Owners of small and mid-sized lathes (about 250 to 380 mm swing) lose minutes each time they shim and square a tool. They already own, or can buy, BXA size holders that keep each tool at its own height. They need a quick change tool post that takes these holders: a block on the compound slide with one station for turning and one, at right angles to it, for facing and boring. A holder must drop on from above, lock with one hand and no loose wrench, and stay locked when the hand lets go.

The post works in coolant, oil and fine chips, with many changes a day. The owner must be able to open it for cleaning with hand tools.

It is a middle-priced product: it should feel solid and last, but buyers compare prices. We plan 2,000 a year. We are a machine tool accessory maker with sawing, CNC milling and turning, grinding and sheet cutting. Foundries, forges, moulders, heat treaters, platers, spring makers and fastener dealers are within reach.

| Given by the neighbours | |
|---|---|
| Holder slot | 60° flanks, 45.5 ± 0.2 mm wide at its floor, 10.6 mm deep |
| Holder's height nut | 22 mm across, on the station's centreline outside the post's face; rests 66 to 68 mm above the slide |
| Lathe's stud | M16 or 5/8 inch, with flange nut |

| Target | Limit |
|---|---|
| Nut seat above slide | 100 mm at most |
| Plan size without handle | 90 x 90 mm at most |
| Handle's sweep, from the stud's axis | 220 mm at most |
| Mass | 3.5 kg at most |
| Clamping force on holder at a 100 N hand pull | 2.5 kN at least |
| Handle travel, free to locked | 90° at most |
| Hard hand pull | 250 N, no damage |
| Stud nut tightened to 200 Nm | handle still turns freely |
| Cutting force, 20 mm out and 50 mm aside | 2 kN downward |

The designer's answer:

**What the holders and the hand demand**

1. **Stroke.** I make the post's dovetail 44.6 mm wide to its sharp tips, so the narrowest holder (45.3 mm) still has 0.35 mm a side to drop on. Pulled tight on 60° flanks, the widest holder's floor stands (45.7 − 44.6)/2/tan 30° = 0.95 mm off the post's face. Whatever pushes there must start about 0.2 mm below the face, so it needs 1.16 mm of stroke within 90° of handle.

2. **Loads.** The cases are a 100 N working pull, a 250 N hard pull, a 2 kN cut, and the stud nut. At 200 Nm an M16 nut pulls about 200/(0.18 x 0.016) = 70 kN. That is by far the largest force, and it must not reach anything that turns.

**How to push a holder tight**

3. **A plunger on an eccentric.** A screw of 1.5 mm pitch would need 1.16/1.5 x 360 = 280° of turn. A sliding wedge grips over more of the holder's height, but on a 1:10 taper it must travel 12 mm in a quarter turn. That means a steep multi-start thread and a long ground taper at each station, too much for a middle price. A plunger pushed out of the dovetail's face needs only round parts. One eccentric serves both stations: the handle turns clockwise for turning and anticlockwise for facing.

4. **Throw of 1 mm.** The eccentric's high side lies under the lever, and midway the lever points away from both dovetails, 135° from each. A quarter turn then gives 1.41 times the throw, so 0.8 mm would fall just short. A 2 mm throw risks letting go: with fresh grease at a friction of 0.05, the eccentric (17 mm radius) and journals (19 mm mean) resist with an arm of only 1.8 mm. At 1 mm, a nominal holder locks after 61° and the widest after 72°.

5. **Lever length.** At a friction of 0.1 the working arm is 1 + 0.1 x (17 + 19) = 4.6 mm, so 2.5 kN needs at least 115 mm of lever. I put the knob's centre 171 mm out. That gives 100 x 171/4.6 = 3.7 kN, and about 9 kN at a hard pull.

**Keeping the stud's force off the hub**

6. **A centre sleeve.** If the nut pressed on the turning hub, friction under its head would be about 70 kN x 0.1 x 26 mm = 180 Nm, and a hand gives 17. So a sleeve stands on the body's floor, passes through the hub and ends 1 mm above it. Its weakest section above the floor is the relief under the flange, 22.9 mm over a 16.2 mm bore: 70,000/206 = 340 MPa. The shoulder on the floor sees 70,000/120 = 585 MPa. I use 42CrMo4 at 34 HRC, which yields at about 900 MPa.

7. **End play.** The sleeve's flange also holds the hub down, with 0.28 mm of play. The nut's force shortens the sleeve by 0.11 mm; with the floor's give I estimate 0.15 mm. Three ground lengths, each within 0.02 mm, set this play.

**The block**

8. **Size.** The same post on a 90 mm square block would weigh about 4.1 kg. I take 76.2 mm square and 67 mm high, with the stud in the middle.

9. **Material and process.** The body is 42CrMo4, milled from square bar, hardened, ground and blackened. Its faces, dovetails and bores need cutting anyway, so a casting or forging would save little. Dovetails open at both ends let the wheel run through. A 0.5 mm recess, 44 mm across, makes the base bear on its rim, where friction resists twisting best.

**The turning and sliding parts**

10. **Hub.** One piece of 16MnCr5, turned on two centres: a 45.96 mm upper journal, a 34 mm eccentric and a 29.96 mm lower journal. The plungers push between the two journals. It is case-hardened below the head and ground; only the head is plated. Its 57 mm head covers the 46 mm bore.

11. **Plungers.** 16MnCr5, turned, case-hardened and ground: a 21.33 mm stem and a 25.38 mm head. They go in from outside, and a C45 bush closes each hole. The dovetail is only 2.2 mm thick beside the bush, so the bush slips in with retaining compound; a press fit could spread the ground flanks.

12. **Return springs.** 1.4 mm wire, 24.6 mm outside, two active coils, 20 mm free. At 1.5 N/mm they press with 15 to 18 N. Their shortest length is 8.2 mm, against 7 mm solid with closed, unground ends.

13. **Stop.** With no holder fitted, a 5 mm hardened pin meets a flat wall in the hub, 120° either side of midway and 15° short of dead centre.

14. **Lever.** 42CrMo4 bright bar, 16 mm, sold at 30 HRC, turned and plated. At 250 N its 12.6 mm neck sees 250 x 151.5/196 = 193 MPa. It rises 15°, which puts the knob's underside 33 mm above the block.

**Bought parts**

- Phenolic ball knob, 38.1 mm, M10 insert
- Hardened dowel 5 x 20 with one round end
- Two DIN 3410 F 6 ball oilers: one for the eccentric, one for the upper journal's groove
- Two ISO 8746 2 x 6 drive screws for the laser-cut aluminium nameplate
- The springs, coiled to our sizes

**Order of assembly**

1. Press the stop pin and oilers into the body.
2. Grease the hub and lower it in, with the lever's hole midway.
3. Pass the sleeve through and screw it to its shoulder, with a key from below, to 30 Nm with low-strength thread lock.
4. Fit plungers and springs, then the bushes with retaining compound, clamped until set.
5. Screw in the lever to 25 Nm with a stud driver, then the knob, both with thread lock.
6. Fix the nameplate, and try a holder on each station.

**Check against the brief**

| Target | Verdict |
|---|---|
| Holder slot | Met on paper; try real holders on the first article |
| Height nut's rest | Met, 67 mm |
| Handle clear of height nut | Met: 63° short of the centreline on the widest holder; lever and nut need under 30° |
| Stud | Met: 0.2 mm clearance on M16, 0.3 on 5/8 inch |
| Nut seat | Met, 90.2 mm |
| Plan size | Met, 79.2 x 79.5 mm with plungers fully out |
| Sweep | Met, 190.5 mm over the knob |
| Mass | Met, 3.05 kg |
| Clamping force at 100 N | Met at a friction of 0.1, 3.7 kN |
| Handle travel | Met, 72° at worst |
| Stays locked | Met: the throw's arm is 1 mm at most, against 1.8 mm of friction with fresh grease |
| Wear over many changes a day | Not shown; needs a cycling test |
| Work in fine chips | Open: the 0.3 mm gap round the sleeve's flange lets them in from above; it needs a seal ring or a cover |
| 250 N pull | To be tested; the stop pin is the tightest point |
| Free handle at 200 Nm | To be tested; 0.07 to 0.19 mm of play expected |
| 2 kN cut | To be tested; friction on flanks and plunger holds about 0.3 x 3.7 = 1.1 kN, the height nut the rest; the flanks' hold against the 2 x 50 = 100 Nm twist is still to be worked out |
| Opening for cleaning | Met for the hub, which lifts out once the sleeve is unscrewed, if we supply the 4 mm key, not yet among the parts; open for the plungers, which need a puller and a warmed bush: the bushes need a fastening that hand tools undo |
| Middle price | Not costed; to be priced at 2,000 a year before release |

**Trade-offs I accept**

- The stop pin takes 2 kN on a 3 mm line. I estimate 3,100 MPa of contact stress, against about 4,000 that such hard faces bear.
- There are no seals. Close fits and grease keep chips out at the journals and plungers, and a 4 mm drain lets coolant into the slide's slot.
- On a badly worn holder the lever could reach the height nut, after about 110°, before it reaches its stop.
- An overtightened nut will stretch a common 8.8 stud before it harms the sleeve.

design.py (build123d, millimetres) builds the pieces and their assembly, and ends with product, the parts list, where each made piece names the folder of its shop programs. Its other words: bodies: what moves as one, the first standing still; joins: how the copies of a body hold; joints: a tree, each at 0 in the pose drawn; holds_by: the pair that keeps a setting, or hand, or load; stops: copies that meet at the end of a range; followers: pushed along until they touch; springs: their two ends; order: each copy with the way it comes from, and how far; show: about six seconds of the product at work; stands: false if it is held, hung or bolted down; mounted: what a wall, door or bench holds; part_of: the larger machine; yearly: how many are made in a year; spec: the ratings, loads, sizes and flows of such a product; tolerances: datums, sizes and fits that matter, by piece.

FILE: design.py
"""Quick change lathe tool post, piston type, size BXA.

The lever turns an eccentric, which drives the plunger out of one dovetail or the other and so
draws a tool holder tight on its flanks. The lathe's stud clamps the post through the centre sleeve.
"""
from math import cos, radians, sin, sqrt, tan

from build123d import *


# Body
BODY_W, BODY_H = 76.2, 67
FACE = BODY_W / 2
EDGE, FACET = 0.6, 2  # chamfer of the outer edges, and of the corners that a holder passes
DOVETAIL_W, DOVETAIL_DEPTH, DOVETAIL_ANGLE = 44.6, 11.4, 60  # BXA post, width to the sharp tips
TIP_W = 43.2  # over the lands of the blunted tips
STATIONS = (180, 90)  # ways of the turning and the facing dovetail
SHOULDER = FACE - DOVETAIL_DEPTH
FLANK = tan(radians(90 - DOVETAIL_ANGLE))
ROOT_W = DOVETAIL_W - 2 * DOVETAIL_DEPTH * FLANK
LAND = (DOVETAIL_W - TIP_W) / 2 / FLANK
CAVITY_D, CAVITY_Z = 46, 46  # bore for the upper journal
CHAMBER_D, CHAMBER_Z = 37, 20.5  # room for the eccentric
PILOT_D, FLOOR_Z = 30, 11  # bore for the lower journal
RECESS_D, RECESS_DEPTH = 44, 0.5  # makes the base bear on its rim
DRAIN_D, DRAIN_AT = 4, 16  # drains chamber and floor into the recess, and so into the lathe's T-slot
BETWEEN = sum(STATIONS) / 2  # way of the corner between the dovetails
LEAD_IN, BREAK, CORNER_R = 0.5, 0.3, 0.5  # chamfers at fits, broken edges, inside corners
RELIEF_W, RELIEF_DEPTH, RELIEF_R, RELIEF_RAMP = 2.5, 0.3, 0.6, 15  # DIN 509 E at ground shoulders
RELIEF_FLAT = RELIEF_W - RELIEF_DEPTH / tan(radians(RELIEF_RAMP))

# Hub, from the underside of its head
HUB_D, HUB_TOP_D, HUB_H, BAND_H, HUB_ROUND = 57, 48.5, 22.2, 4.5, 0.8
JOURNAL_PLAY, END_PLAY = 0.04, 0.28  # both between ground faces; the top nut, at 70 kN, takes 0.15 of the end play
JOURNAL_D, JOURNAL_L = CAVITY_D - JOURNAL_PLAY, 18.8
TAIL_D, SHANK_L = PILOT_D - JOURNAL_PLAY, BODY_H - FLOOR_Z - 0.5
CAM_D, THROW, CAM_END = 34, 1, BODY_H - CHAMBER_Z - 0.5  # its high side lies under the lever
RAMP_D, RAMP_ANGLE = 31, 30  # cone under the eccentric, which parts the plungers as the hub goes in
RAMP_H = (CHAMBER_D - RAMP_D) / 2 / tan(radians(RAMP_ANGLE))
GROOVE_Z, GROOVE_R, GROOVE_DEPTH = -7.5, 1, 0.5  # carries oil round the upper journal
WELL_D = 26.6  # takes the flange of the sleeve
HUB_BORE = 24  # clears the sleeve
LEVER_AT = 5
MIDWAY = BETWEEN - 180  # way of the lever when both plungers are in
SWING = 120  # of the lever, each way from midway
TRACK_D, TRACK_H, TRACK_END_R, TRACK_ROUND = 38, 4.5, 5.5, 1  # rebate that the stop pin runs in
TRACK_R, TRACK_HALF = TRACK_D / 2 + TRACK_END_R, SWING - 8  # it ends short of the two notches
NOTCHES = (-MIDWAY - SWING, -MIDWAY + SWING)  # ways of the notches, whose flat walls meet the side of the pin

# Centre sleeve
STUD_HOLE = 16.2  # for the lathe's M16 or 5/8 inch stud
FLANGE_D, SLEEVE_TOP = 26, 90.2  # proud of the hub, so that the nut leaves the hub free
FLANGE_H, SLEEVE_D, SLEEVE_L = 4.5, 23.5, SLEEVE_TOP - FLOOR_Z
SLEEVE_M, SLEEVE_PITCH, SLEEVE_THREAD_L = 20, 1, 10  # with low-strength thread lock; the shoulder bears the nut's force
KEY_W, KEY_DEPTH = 4, 4  # slot for the key that tightens it
WELL_Z = SLEEVE_TOP - FLANGE_H - END_PLAY - BODY_H

# Plungers, bushes and springs
PLUNGER_Z, SEAT_D, GUIDE_D, RING_D, RING_DEPTH = 35, 28.6, 21.4, 13, 0.3
SEAT_DEPTH, BUSH_L, BUSH_D = 9.4, 9, SEAT_D - 0.08  # a slip fit with retaining compound, which leaves the flanks flat
POCKET_D, POCKET_END = 25.5, 15.5  # guides the head, and stops it while the hub is out
PLUNGER_D, PLUNGER_L, HEAD_D, HEAD_H = GUIDE_D - 0.07, 21.6, POCKET_D - 0.12, 2.5
PULLER_M, PULLER_DRILL, PULLER_SINK = 6, 5, 6.6  # M6 thread for a puller
PULLER_DEPTH, PULLER_HOLE = 9, 12
HEELS = [CAM_D / 2 + THROW * cos(radians(way - LEVER_AT)) for way in STATIONS]  # where the plungers meet the eccentric
SPRING_D, SPRING_WIRE, SPRING_COILS, SPRING_FREE = 24.6, 1.4, 2, 20
SPRING_LS = [FACE - SEAT_DEPTH - heel - HEAD_H for heel in HEELS]

# Stop pin: a hardened dowel with its round end out; the hub lifts out past it
STOP_Z, STOP_PROUD = 49.3, 1.5
STOP_D, STOP_L = 5, 20
STOP_HOLE = STOP_D - 0.015  # honed for a press fit
NOTCH_Z = STOP_Z + 0.5 - BODY_H  # in the hub, where a notch's round roof begins

# Ball oilers, DIN 3410 F, flush with the plain side: one for the eccentric, one for the upper journal
OILER_ZS = (PLUNGER_Z, BODY_H + GROOVE_Z)
OILER_D, OILER_L, OILER_TIGHT, OILER_BALL, OILWAY_D = 6, 7, 0.06, 3, 3

# Lever and knob; the lever's seat is measured along the lever from the axis of the post
LEVER_RISE, LEVER_Z, LEVER_SEAT, SPOTFACE_D = 15, 5.8, 26, 16.5
LEVER_D, LEVER_END_D, LEVER_L, TAPER_L = 16, 13, 133, 59
ROOT_M, ROOT_PITCH, ROOT_L = 14, 1, 11.5  # thread in the hub, with a round relief and thread lock
TIP_M, TIP_PITCH, TIP_L = 10, 1.5, 14  # takes a stud driver, which tightens the lever to 25 Nm, and then the knob
CENTRE_DEPTH = 2.5  # centre hole for turning the taper
KNOB_D, NECK_D, NECK_Z, NECK_ROUND = 38.1, 17.5, 18.5, 0.8
KNOB_TAP, KNOB_HOLE = 16.5, 19  # with thread lock

# Nameplate, on two ISO 8746 2x6 drive screws
PLATE_W, PLATE_H, PLATE_T, PLATE_R, PLATE_Z = 38.5, 19.5, 0.5, 0.5, 48.7
PLATE_X = (FACE - SHOULDER) / 2
RIVET_PITCH, RIVET_HEAD_D, RIVET_HEAD_H = 33.6, 3.6, 1.3
RIVET_D, RIVET_L, RIVET_HOLE, PLATE_HOLE = 2, 6, 7, 2.4
RIDGE_D = RIVET_D + 0.05

UP = (Align.CENTER, Align.CENTER, Align.MIN)
DOWN = (Align.CENTER, Align.CENTER, Align.MAX)


def station(way, out=0):
    """A plane on a plunger's axis, so far out from the middle of the post."""
    return Plane(origin=(0, 0, PLUNGER_Z), x_dir=(0, 0, 1), z_dir=Vector(1, 0).rotate(Axis.Z, way)).offset(out)


def plain_side(z):
    """A plane on the side opposite the turning dovetail, at that height."""
    return Plane.YZ.offset(FACE) * Pos(0, z)


def lever_plane(out):
    """A plane on the lever's axis, in the hub."""
    rise = radians(LEVER_RISE)
    return Plane(origin=(0, 0, LEVER_Z), x_dir=(0, 1, 0), z_dir=(cos(rise), 0, sin(rise))).offset(out)


def neck(m, pitch):
    """Diameter and width of the relief behind a thread."""
    return m - 1.4 * pitch, 1.5 * pitch


def outline():
    """The body from above, anticlockwise; it is symmetric about the corner between the dovetails."""
    side = [(ROOT_W / 2, SHOULDER), (TIP_W / 2, FACE - LAND), (TIP_W / 2, FACE)]
    half = [(FACE, -FACE + EDGE), (FACE, SHOULDER - EDGE), (FACE - EDGE, SHOULDER), *side,
            *[(-x, y) for x, y in reversed(side)], (-SHOULDER + EDGE, SHOULDER)]
    return half + [(-y, -x) for x, y in reversed(half)]


def corners():
    """Place and outward way of each corner that has a facet."""
    tips = [(TIP_W / 2, FACE, 30), (-TIP_W / 2, FACE, 150), (FACE, SHOULDER, 45)]
    return tips + [(-SHOULDER, SHOULDER, 135)] + [(-y, -x, 270 - way) for x, y, way in tips]


def tapped_hole(m, drill, depth, hole):
    """Half section of a blind tapped hole that goes up from z = 0."""
    return [(m / 2, depth), (drill / 2, depth), (drill / 2, hole), (0, hole + drill / 2 / tan(radians(59)))]


def journal(d, length, lead=0):
    """A ground diameter that stands on a shoulder at z = 0, with its relief and lead-in."""
    root = d / 2 - RELIEF_DEPTH
    with BuildPart(mode=Mode.PRIVATE) as part:
        with BuildSketch(Plane.XZ):
            with BuildLine():
                Polyline((root, RELIEF_R), (root, RELIEF_FLAT), (d / 2, RELIEF_W), (d / 2, length), (0, length), (0, 0), (root + RELIEF_R, 0))
                RadiusArc((root + RELIEF_R, 0), (root, RELIEF_R), RELIEF_R)
            make_face()
        revolve(axis=Axis.Z)
        if lead:
            chamfer(part.edges().group_by(Axis.Z)[-1], lead)
    return part.part


def counterbore(d):
    """The room of a counterbore whose floor lies at z = 0."""
    with BuildPart(mode=Mode.PRIVATE) as part:
        Cylinder(d / 2, d, align=UP)
        fillet(part.edges().group_by(Axis.Z)[0], CORNER_R)
    return part.part


def make_body():
    with BuildPart() as body:
        with BuildSketch():
            Polygon(*outline(), align=None)
        extrude(amount=BODY_H)
        ends = body.edges().group_by(Axis.Z)
        chamfer(ends[0] + ends[-1], EDGE)
        with Locations([Pos(x, y, z) * Rot(0, 0, way) * Rot(0, lean, 0) for x, y, way in corners() for z, lean in ((0, 135), (BODY_H, 45))]):
            Box(4 * FACET, 4 * FACET, 2 * FACET * sin(radians(45)), mode=Mode.SUBTRACT)
        with BuildSketch(Plane.XZ):
            Polygon((0, 0), (RECESS_D / 2, 0), (RECESS_D / 2, RECESS_DEPTH), (SLEEVE_M / 2, RECESS_DEPTH),
                    (SLEEVE_M / 2, FLOOR_Z), (PILOT_D / 2, FLOOR_Z), (PILOT_D / 2, CHAMBER_Z),
                    (CHAMBER_D / 2, CHAMBER_Z), (CHAMBER_D / 2, CAVITY_Z), (CAVITY_D / 2, CAVITY_Z),
                    (CAVITY_D / 2, BODY_H - LEAD_IN), (CAVITY_D / 2 + LEAD_IN, BODY_H), (0, BODY_H), align=None)
        revolve(axis=Axis.Z, mode=Mode.SUBTRACT)
        with Locations([station(way, FACE) for way in STATIONS]):
            Cylinder(SEAT_D / 2, SEAT_DEPTH, align=DOWN, mode=Mode.SUBTRACT)
            Cylinder(POCKET_D / 2, FACE - POCKET_END, align=DOWN, mode=Mode.SUBTRACT)
        with PolarLocations(DRAIN_AT, 1, BETWEEN):
            Hole(DRAIN_D / 2)
        with Locations(plain_side(STOP_Z)):
            Cylinder(STOP_HOLE / 2, FACE, align=DOWN, mode=Mode.SUBTRACT)
        with Locations([plain_side(z) for z in OILER_ZS]):
            CounterBoreHole(OILWAY_D / 2, OILER_D / 2, OILER_L, FACE)
        with Locations(Plane.XZ.offset(FACE) * Pos(PLATE_X, PLATE_Z)), GridLocations(RIVET_PITCH, 0, 2, 1):
            Hole(RIVET_D / 2, RIVET_HOLE)
    return body.part


def make_hub():
    with BuildPart() as hub:
        with BuildSketch(Plane.XZ) as head:
            Polygon((0, 0), (HUB_D / 2 - LEAD_IN, 0), (HUB_D / 2, LEAD_IN), (HUB_D / 2, BAND_H), (HUB_TOP_D / 2, HUB_H), (0, HUB_H), align=None)
            fillet(head.vertices().group_by(Axis.Y)[-1].sort_by(Axis.X)[-1], HUB_ROUND)
        revolve(axis=Axis.Z)
        # Upper journal, eccentric and lower journal
        for x, d, top, end, lead in ((0, JOURNAL_D, 0, JOURNAL_L, LEAD_IN), (THROW, CAM_D, JOURNAL_L, CAM_END, BREAK), (0, TAIL_D, CAM_END, SHANK_L, LEAD_IN)):
            with Locations((x, 0, -top)):
                add(journal(d, end - top, lead), rotation=(180, 0, 0))
        # Ramp and oil groove
        with BuildSketch(Plane.XZ):
            Polygon((RAMP_D / 2, -CAM_END), (CHAMBER_D / 2, -CAM_END), (CHAMBER_D / 2, RAMP_H - CAM_END), align=None)
            with Locations((JOURNAL_D / 2 - GROOVE_DEPTH + GROOVE_R, GROOVE_Z)):
                Circle(GROOVE_R)
        revolve(axis=Axis.Z, mode=Mode.SUBTRACT)
        Hole(HUB_BORE / 2)
        with Locations((0, 0, WELL_Z)):
            add(counterbore(WELL_D), mode=Mode.SUBTRACT)
        with BuildPart(mode=Mode.SUBTRACT) as rebate:
            with BuildSketch(Plane.XY.offset(-JOURNAL_L)):
                with BuildLine(mode=Mode.PRIVATE) as track:
                    CenterArc((0, 0), TRACK_R, -MIDWAY - TRACK_HALF, 2 * TRACK_HALF)
                SlotArc(track.wire(), 2 * TRACK_END_R)
            extrude(amount=TRACK_H)
            fillet(rebate.edges().group_by(Axis.Z)[-1], TRACK_ROUND)
        with BuildPart(mode=Mode.PRIVATE) as notch:
            with BuildSketch(Plane.YZ.offset(TRACK_D / 2)):
                SlotCenterPoint((0, -JOURNAL_L), (0, NOTCH_Z), STOP_D)
            extrude(amount=STOP_D)
            fillet(notch.edges().group_by(Axis.X)[0], CORNER_R)
        with Locations([Rot(0, 0, way) for way in NOTCHES]):
            add(notch.part, mode=Mode.SUBTRACT)
        with Locations(lever_plane(LEVER_SEAT)):
            add(counterbore(SPOTFACE_D), mode=Mode.SUBTRACT)
            Cylinder(ROOT_M / 2, LEVER_SEAT, align=DOWN, mode=Mode.SUBTRACT)
    return hub.part


def make_sleeve():
    neck_d, neck_w = neck(SLEEVE_M, SLEEVE_PITCH)
    with BuildPart() as sleeve:
        with Locations((0, 0, SLEEVE_L - FLANGE_H)):
            Cylinder(FLANGE_D / 2, FLANGE_H, align=UP)
            add(journal(SLEEVE_D, SLEEVE_L - FLANGE_H), rotation=(180, 0, 0))
        Cylinder(neck_d / 2, neck_w, align=DOWN)
        with Locations((0, 0, -SLEEVE_THREAD_L)):
            Cylinder(SLEEVE_M / 2, SLEEVE_THREAD_L - neck_w, align=UP)
        chamfer(sleeve.edges().group_by(Axis.Z)[0], (SLEEVE_M - neck_d) / 2)
        Hole(STUD_HOLE / 2)
        rims = sleeve.edges().filter_by(GeomType.CIRCLE)
        chamfer({*rims.group_by(Axis.Z)[-1], *rims.group_by(SortBy.RADIUS)[-1]}, BREAK)
        with Locations((0, 0, -SLEEVE_THREAD_L)):
            Box(SLEEVE_D, KEY_W, KEY_DEPTH, align=UP, mode=Mode.SUBTRACT)
    return sleeve.part


def make_plunger():
    with BuildPart() as plunger:
        Cylinder(HEAD_D / 2, HEAD_H, align=UP)
        chamfer(plunger.edges().group_by(Axis.Z)[0], LEAD_IN)
        with Locations((0, 0, HEAD_H)):
            add(journal(PLUNGER_D, PLUNGER_L - HEAD_H, BREAK))
        with BuildSketch(Plane(origin=(0, 0, PLUNGER_L), x_dir=(1, 0, 0), z_dir=(0, 1, 0))):
            Polygon((0, 0), (PULLER_SINK / 2, 0), (PULLER_M / 2, (PULLER_SINK - PULLER_M) / 2),
                    *tapped_hole(PULLER_M, PULLER_DRILL, PULLER_DEPTH, PULLER_HOLE), align=None)
            Polygon((RING_D / 2 - RING_DEPTH, 0), (RING_D / 2 + RING_DEPTH, 0), (RING_D / 2, RING_DEPTH), align=None)
        revolve(axis=Axis.Z, mode=Mode.SUBTRACT)
    return plunger.part


def make_bush():
    with BuildPart() as bush:
        Cylinder(BUSH_D / 2, BUSH_L, align=UP)
        Hole(GUIDE_D / 2)
        chamfer(bush.edges().filter_by(GeomType.CIRCLE), BREAK)
    return bush.part


def spring(length):
    with BuildPart() as coil:
        Cylinder(SPRING_D / 2, length, align=UP)
        Hole(SPRING_D / 2 - SPRING_WIRE)
    return coil.part


def make_turning_spring():
    return spring(SPRING_LS[0])


def make_facing_spring():
    return spring(SPRING_LS[1])


def make_lever():
    (root_d, root_w), (tip_d, tip_w) = neck(ROOT_M, ROOT_PITCH), neck(TIP_M, TIP_PITCH)
    with BuildPart() as lever:
        Cylinder(LEVER_D / 2, LEVER_L - TAPER_L, align=UP)
        chamfer(lever.edges().group_by(Axis.Z)[0], BREAK)
        with Locations((0, 0, LEVER_L)):
            Cone(LEVER_D / 2, LEVER_END_D / 2, TAPER_L, align=DOWN)
            Cylinder(tip_d / 2, tip_w, align=UP)
        with Locations((0, 0, LEVER_L + TIP_L)):
            Cylinder(TIP_M / 2, TIP_L - tip_w, align=DOWN)
        with BuildSketch(Plane.XZ):
            Polygon((0, 0), (0, -ROOT_L), (ROOT_M / 2, -ROOT_L), (ROOT_M / 2, -root_w / 2), ((root_d + root_w) / 2, 0), align=None)
            with Locations(((root_d + root_w) / 2, -root_w / 2)):
                Circle(root_w / 2, mode=Mode.SUBTRACT)
        revolve(axis=Axis.Z)
        chamfer(lever.edges().group_by(Axis.Z)[0], (ROOT_M - root_d) / 2)
        chamfer(lever.edges().group_by(Axis.Z)[-1], (TIP_M - tip_d) / 2)
        with Locations((0, 0, LEVER_L + TIP_L)):
            Cone(0, CENTRE_DEPTH * tan(radians(30)), CENTRE_DEPTH, align=DOWN, mode=Mode.SUBTRACT)
    return lever.part


def make_knob():
    with BuildPart() as knob:
        with BuildSketch(Plane.XZ) as half:
            with BuildLine():
                neck_line = Polyline((0, NECK_Z + KNOB_D / 2), (0, 0), (NECK_D / 2, 0), (NECK_D / 2, NECK_Z - sqrt(KNOB_D**2 - NECK_D**2) / 2))
                TangentArc(neck_line @ 0, neck_line @ 1, tangent=(1, 0))
            make_face()
            fillet(half.vertices().group_by(Axis.X)[-1], NECK_ROUND)
            Polygon((0, 0), (TIP_M / 2, 0), *tapped_hole(TIP_M, TIP_M - TIP_PITCH, KNOB_TAP, KNOB_HOLE), align=None, mode=Mode.SUBTRACT)
        revolve(axis=Axis.Z)
    return knob.part


def make_nameplate():
    with BuildPart() as plate:
        with BuildSketch():
            RectangleRounded(PLATE_W, PLATE_H, PLATE_R)
            with GridLocations(RIVET_PITCH, 0, 2, 1):
                Circle(PLATE_HOLE / 2, mode=Mode.SUBTRACT)
        extrude(amount=PLATE_T)
    return plate.part


def make_drive_screw():
    with BuildPart() as screw:
        with BuildSketch(Plane.XZ):
            with BuildLine():
                Polyline((0, RIVET_HEAD_H), (0, -RIVET_L), (RIDGE_D / 2 - BREAK, -RIVET_L), (RIDGE_D / 2, BREAK - RIVET_L), (RIDGE_D / 2, 0), (RIVET_HEAD_D / 2, 0))
                TangentArc((0, RIVET_HEAD_H), (RIVET_HEAD_D / 2, 0), tangent=(1, 0))
            make_face()
        revolve(axis=Axis.Z)
    return screw.part


def make_stop_pin():
    r = STOP_D / 2
    with BuildPart() as pin:
        with BuildSketch(Plane.XZ):
            with BuildLine():
                side = Polyline((0, STOP_L), (0, 0), (r - BREAK, 0), (r, BREAK), (r, STOP_L - STOP_PROUD))
                TangentArc(side @ 0, side @ 1, tangent=(1, 0))
            make_face()
        revolve(axis=Axis.Z)
    return pin.part


def make_oiler():
    with BuildPart() as oiler:
        Cylinder((OILER_D + OILER_TIGHT) / 2, OILER_L, align=DOWN)
        chamfer(oiler.edges().filter_by(GeomType.CIRCLE), BREAK)
        Cone(0, OILER_BALL / 2, OILER_BALL / 2, align=DOWN, mode=Mode.SUBTRACT)
        Sphere(OILER_BALL / 2, align=DOWN)
    return oiler.part


HUB_PLACE = Location((0, 0, BODY_H), (0, 0, LEVER_AT))
LEVER_PLACE = HUB_PLACE * Location(lever_plane(LEVER_SEAT))
PLATE_PLACE = Location(Plane.XZ.offset(FACE)) * Pos(PLATE_X, PLATE_Z)

if __name__ == "__main__":
    plunger, bush, oiler, drive_screw = make_plunger(), make_bush(), make_oiler(), make_drive_screw()
    assembly = Compound(children=[
        Location() * make_body(),  # Body-1
        HUB_PLACE * make_hub(),  # Hub-1
        Location((0, 0, FLOOR_Z)) * make_sleeve(),  # Sleeve-1
        *[Location(station(way, heel)) * plunger for way, heel in zip(STATIONS, HEELS)],  # Plunger
        Location(station(STATIONS[0], HEELS[0] + HEAD_H)) * make_turning_spring(),  # Turning spring-1
        Location(station(STATIONS[1], HEELS[1] + HEAD_H)) * make_facing_spring(),  # Facing spring-1
        *[Location(station(way, FACE - SEAT_DEPTH)) * bush for way in STATIONS],  # Bush
        Location(plain_side(STOP_Z)) * Pos(0, 0, STOP_PROUD - STOP_L) * make_stop_pin(),  # Stop pin-1
        *[Location(plain_side(z)) * oiler for z in OILER_ZS],  # Oiler
        LEVER_PLACE * make_lever(),  # Lever-1
        LEVER_PLACE * Pos(0, 0, LEVER_L) * make_knob(),  # Knob-1
        PLATE_PLACE * make_nameplate(),  # Nameplate-1
        *[PLATE_PLACE * Pos(side * RIVET_PITCH / 2, 0, PLATE_T) * drive_screw for side in (-1, 1)],  # Drive screw
    ])


def thread(male, d, pitch, start, end):
    return {"male": male, "d": d, "pitch": pitch, "from": list(start), "to": list(end)}


WAYS = [list(station(way).z_dir) for way in STATIONS]
LEVER_WAY = list(Plane(LEVER_PLACE).z_dir)
NAMES = ("turning plunger", "facing plunger")
SPRINGS = ("Turning spring-1", "Facing spring-1")
FREED = MIDWAY - LEVER_AT
ENDS = [FREED - SWING, FREED + SWING]
REACH = [CAM_D / 2 - THROW, CAM_D / 2 + THROW * cos(radians(MIDWAY + SWING - STATIONS[1]))]  # of the eccentric, toward a plunger
GROUND = {"place": 0.02, "ra": 0.8}

product = {
    "name": "Quick change lathe tool post, piston type, BXA",
    "yearly": 2000,
    "pieces": {
        "Body": {"folder": "body", "material": "alloy steel 42CrMo4", "finish": "blackened steel",
                 "threads": [thread(False, SLEEVE_M, SLEEVE_PITCH, (0, 0, FLOOR_Z), (0, 0, RECESS_DEPTH))]},
        # Only the hub's head is plated; the journals and the eccentric stay as ground
        "Hub": {"folder": "hub", "material": "case-hardening steel 16MnCr5", "finish": "chrome",
                "threads": [thread(False, ROOT_M, ROOT_PITCH, lever_plane(LEVER_SEAT).origin, lever_plane(HUB_BORE / 2).origin)]},
        "Sleeve": {"folder": "sleeve", "material": "alloy steel 42CrMo4", "finish": "steel",
                   "threads": [thread(True, SLEEVE_M, SLEEVE_PITCH, (0, 0, 0), (0, 0, -SLEEVE_THREAD_L))]},
        "Plunger": {"folder": "plunger", "material": "case-hardening steel 16MnCr5", "finish": "steel"},
        "Bush": {"folder": "bush", "material": "steel C45", "finish": "steel"},
        # Both are the same spring, listed twice because the eccentric holds them at different lengths
        "Turning spring": {"folder": "turning_spring", "material": "spring steel", "finish": "steel"},
        "Facing spring": {"folder": "facing_spring", "material": "spring steel", "finish": "steel"},
        "Lever": {"folder": "lever", "material": "alloy steel 42CrMo4", "finish": "chrome",
                  "threads": [thread(True, ROOT_M, ROOT_PITCH, (0, 0, 0), (0, 0, -ROOT_L)),
                              thread(True, TIP_M, TIP_PITCH, (0, 0, LEVER_L), (0, 0, LEVER_L + TIP_L))]},
        "Nameplate": {"folder": "nameplate", "material": "aluminium 5052-H32", "finish": "aluminium"},
        "Knob": {"bought": "phenolic ball knob 1 1/2 inch with M10 brass insert", "material": "bakelite", "finish": "black plastic", "grams": 48,
                 "threads": [thread(False, TIP_M, TIP_PITCH, (0, 0, 0), (0, 0, KNOB_TAP))]},
        "Stop pin": {"bought": "hardened dowel pin 5x20 with one round end", "material": "hardened steel", "finish": "steel"},
        "Oiler": {"bought": "press-in ball oiler DIN 3410 F 6", "material": "brass", "finish": "brass"},
        "Drive screw": {"bought": "round head grooved pin ISO 8746 2x6", "material": "steel", "finish": "zinc steel"},
    },
    "bodies": {"post": ["Body-1"], "handle": ["Hub-1", "Lever-1", "Knob-1"],
               **{name: [f"Plunger-{n}"] for n, name in enumerate(NAMES, 1)}},
    # The sleeve and both ends of the lever have thread lock besides their threads
    "joins": [["Stop pin-1", "Body-1", "press"],
              *[[f"{piece}-{n}", "Body-1", join] for piece, join in (("Bush", "glue"), ("Oiler", "press"), ("Drive screw", "press")) for n in (1, 2)]],
    # Whichever plunger presses on a holder keeps the lever set, by its friction on the eccentric
    "joints": [{"name": "lever", "type": "hinge", "on": "post", "moves": "handle", "at": [0, 0, BODY_H], "axis": [0, 0, 1],
                "range": ENDS, "holds_by": ["Plunger-1", "Hub-1"]},
               # The plungers are round, and may also turn in their bushes
               *[{"name": name, "type": "slide", "on": "post", "moves": name, "at": list(station(at, FACE).origin), "axis": way,
                  "range": [r - heel for r in REACH]} for name, at, way, heel in zip(NAMES, STATIONS, WAYS, HEELS)]],
    "stops": [{"joint": "lever", "at": end, "between": ["Hub-1", "Stop pin-1"]} for end in ENDS],
    "followers": [{"joint": name, "between": [f"Plunger-{n}", "Hub-1"], "toward": -1} for n, name in enumerate(NAMES, 1)],
    "springs": [{"copy": copy, "from": [name, list(station(at, heel + HEAD_H).origin)], "to": ["post", list(station(at, FACE - SEAT_DEPTH).origin)]}
                for copy, name, at, heel in zip(SPRINGS, NAMES, STATIONS, HEELS)],
    "order": [{"put": ["Body-1"]},
              {"put": ["Stop pin-1", "Oiler-1", "Oiler-2"], "from": [1, 0, 0], "travel": 25},
              {"put": ["Hub-1"], "from": [0, 0, 1], "travel": 60},
              {"put": ["Sleeve-1"], "from": [0, 0, 1], "travel": 95},
              *[{"put": [copy], "from": way, "travel": 25} for n, way in enumerate(WAYS, 1) for copy in (f"Plunger-{n}", SPRINGS[n - 1], f"Bush-{n}")],
              {"put": ["Lever-1"], "from": LEVER_WAY, "travel": 20},
              {"put": ["Knob-1"], "from": LEVER_WAY, "travel": 20},
              {"put": ["Nameplate-1"], "from": [0, -1, 0], "travel": 10},
              {"put": ["Drive screw-1", "Drive screw-2"], "from": [0, -1, 0], "travel": 10}],
    "show": [{"move": {"lever": angle}, "seconds": 1.5} for angle in (ENDS[0], FREED, ENDS[1], 0)],
    # The three lengths that make the hub's end play, the holes of stop pin and oilers, and the plunger's guide
    "tolerances": {"Body": {"datums": [[HUB_D / 2, 0, BODY_H]],
                            "features": [{"at": [SLEEVE_D / 2, 0, FLOOR_Z], **GROUND},
                                         {"at": [FACE - 1, 0, STOP_Z], "d": STOP_HOLE, "size": "H6"},
                                         *[{"at": [FACE - 1, 0, z], "d": OILER_D, "size": "H10"} for z in OILER_ZS]]},
                   "Hub": {"datums": [[HUB_D / 2 - 2, 0, 0]], "features": [{"at": [HUB_BORE / 2 + BREAK, 0, WELL_Z], **GROUND}]},
                   "Sleeve": {"datums": [[SLEEVE_D / 2 - 1, 0, 0]], "features": [{"at": [HUB_BORE / 2 + BREAK, 0, SLEEVE_L - FLANGE_H], **GROUND}]},
                   "Bush": {"features": [{"at": [GUIDE_D / 2, 0, BUSH_L / 2], "size": "H8"}]}},
    "stands": False, "mounted": ["Body-1"], "part_of": "lathe",
    "spec": {"mates": [*[["Body-1", "BXA post", list(station(at, FACE).origin), way] for at, way in zip(STATIONS, WAYS)],
                       ["Sleeve-1", f"stud bore {STUD_HOLE}"]],
             "work": [{"drive": "lever", "by": "hand", "out": name, "travel": 1.9, "newtons": 2500} for name in NAMES],
             "loads": [{"joint": "lever", "newtons": 250},
                       # That pull drives the plunger out with 9 kN, which the holder passes back to the dovetail
                       {"on": "Body-1", "newtons": 9000, "way": WAYS[0], "at": [-FACE + LAND, 0, PLUNGER_Z]},
                       # The cut, at the tip of a tool that overhangs the dovetail
                       {"on": "Body-1", "newtons": 2000, "way": [0, 0, -1], "at": [-FACE - 20, 50, PLUNGER_Z]},
                       # The top nut at 200 Nm
                       {"on": "Sleeve-1", "newtons": 70000, "way": [0, 0, -1], "at": [0, 0, SLEEVE_TOP]}],
             "size": [228, 79, 138], "grams": 3050},
}
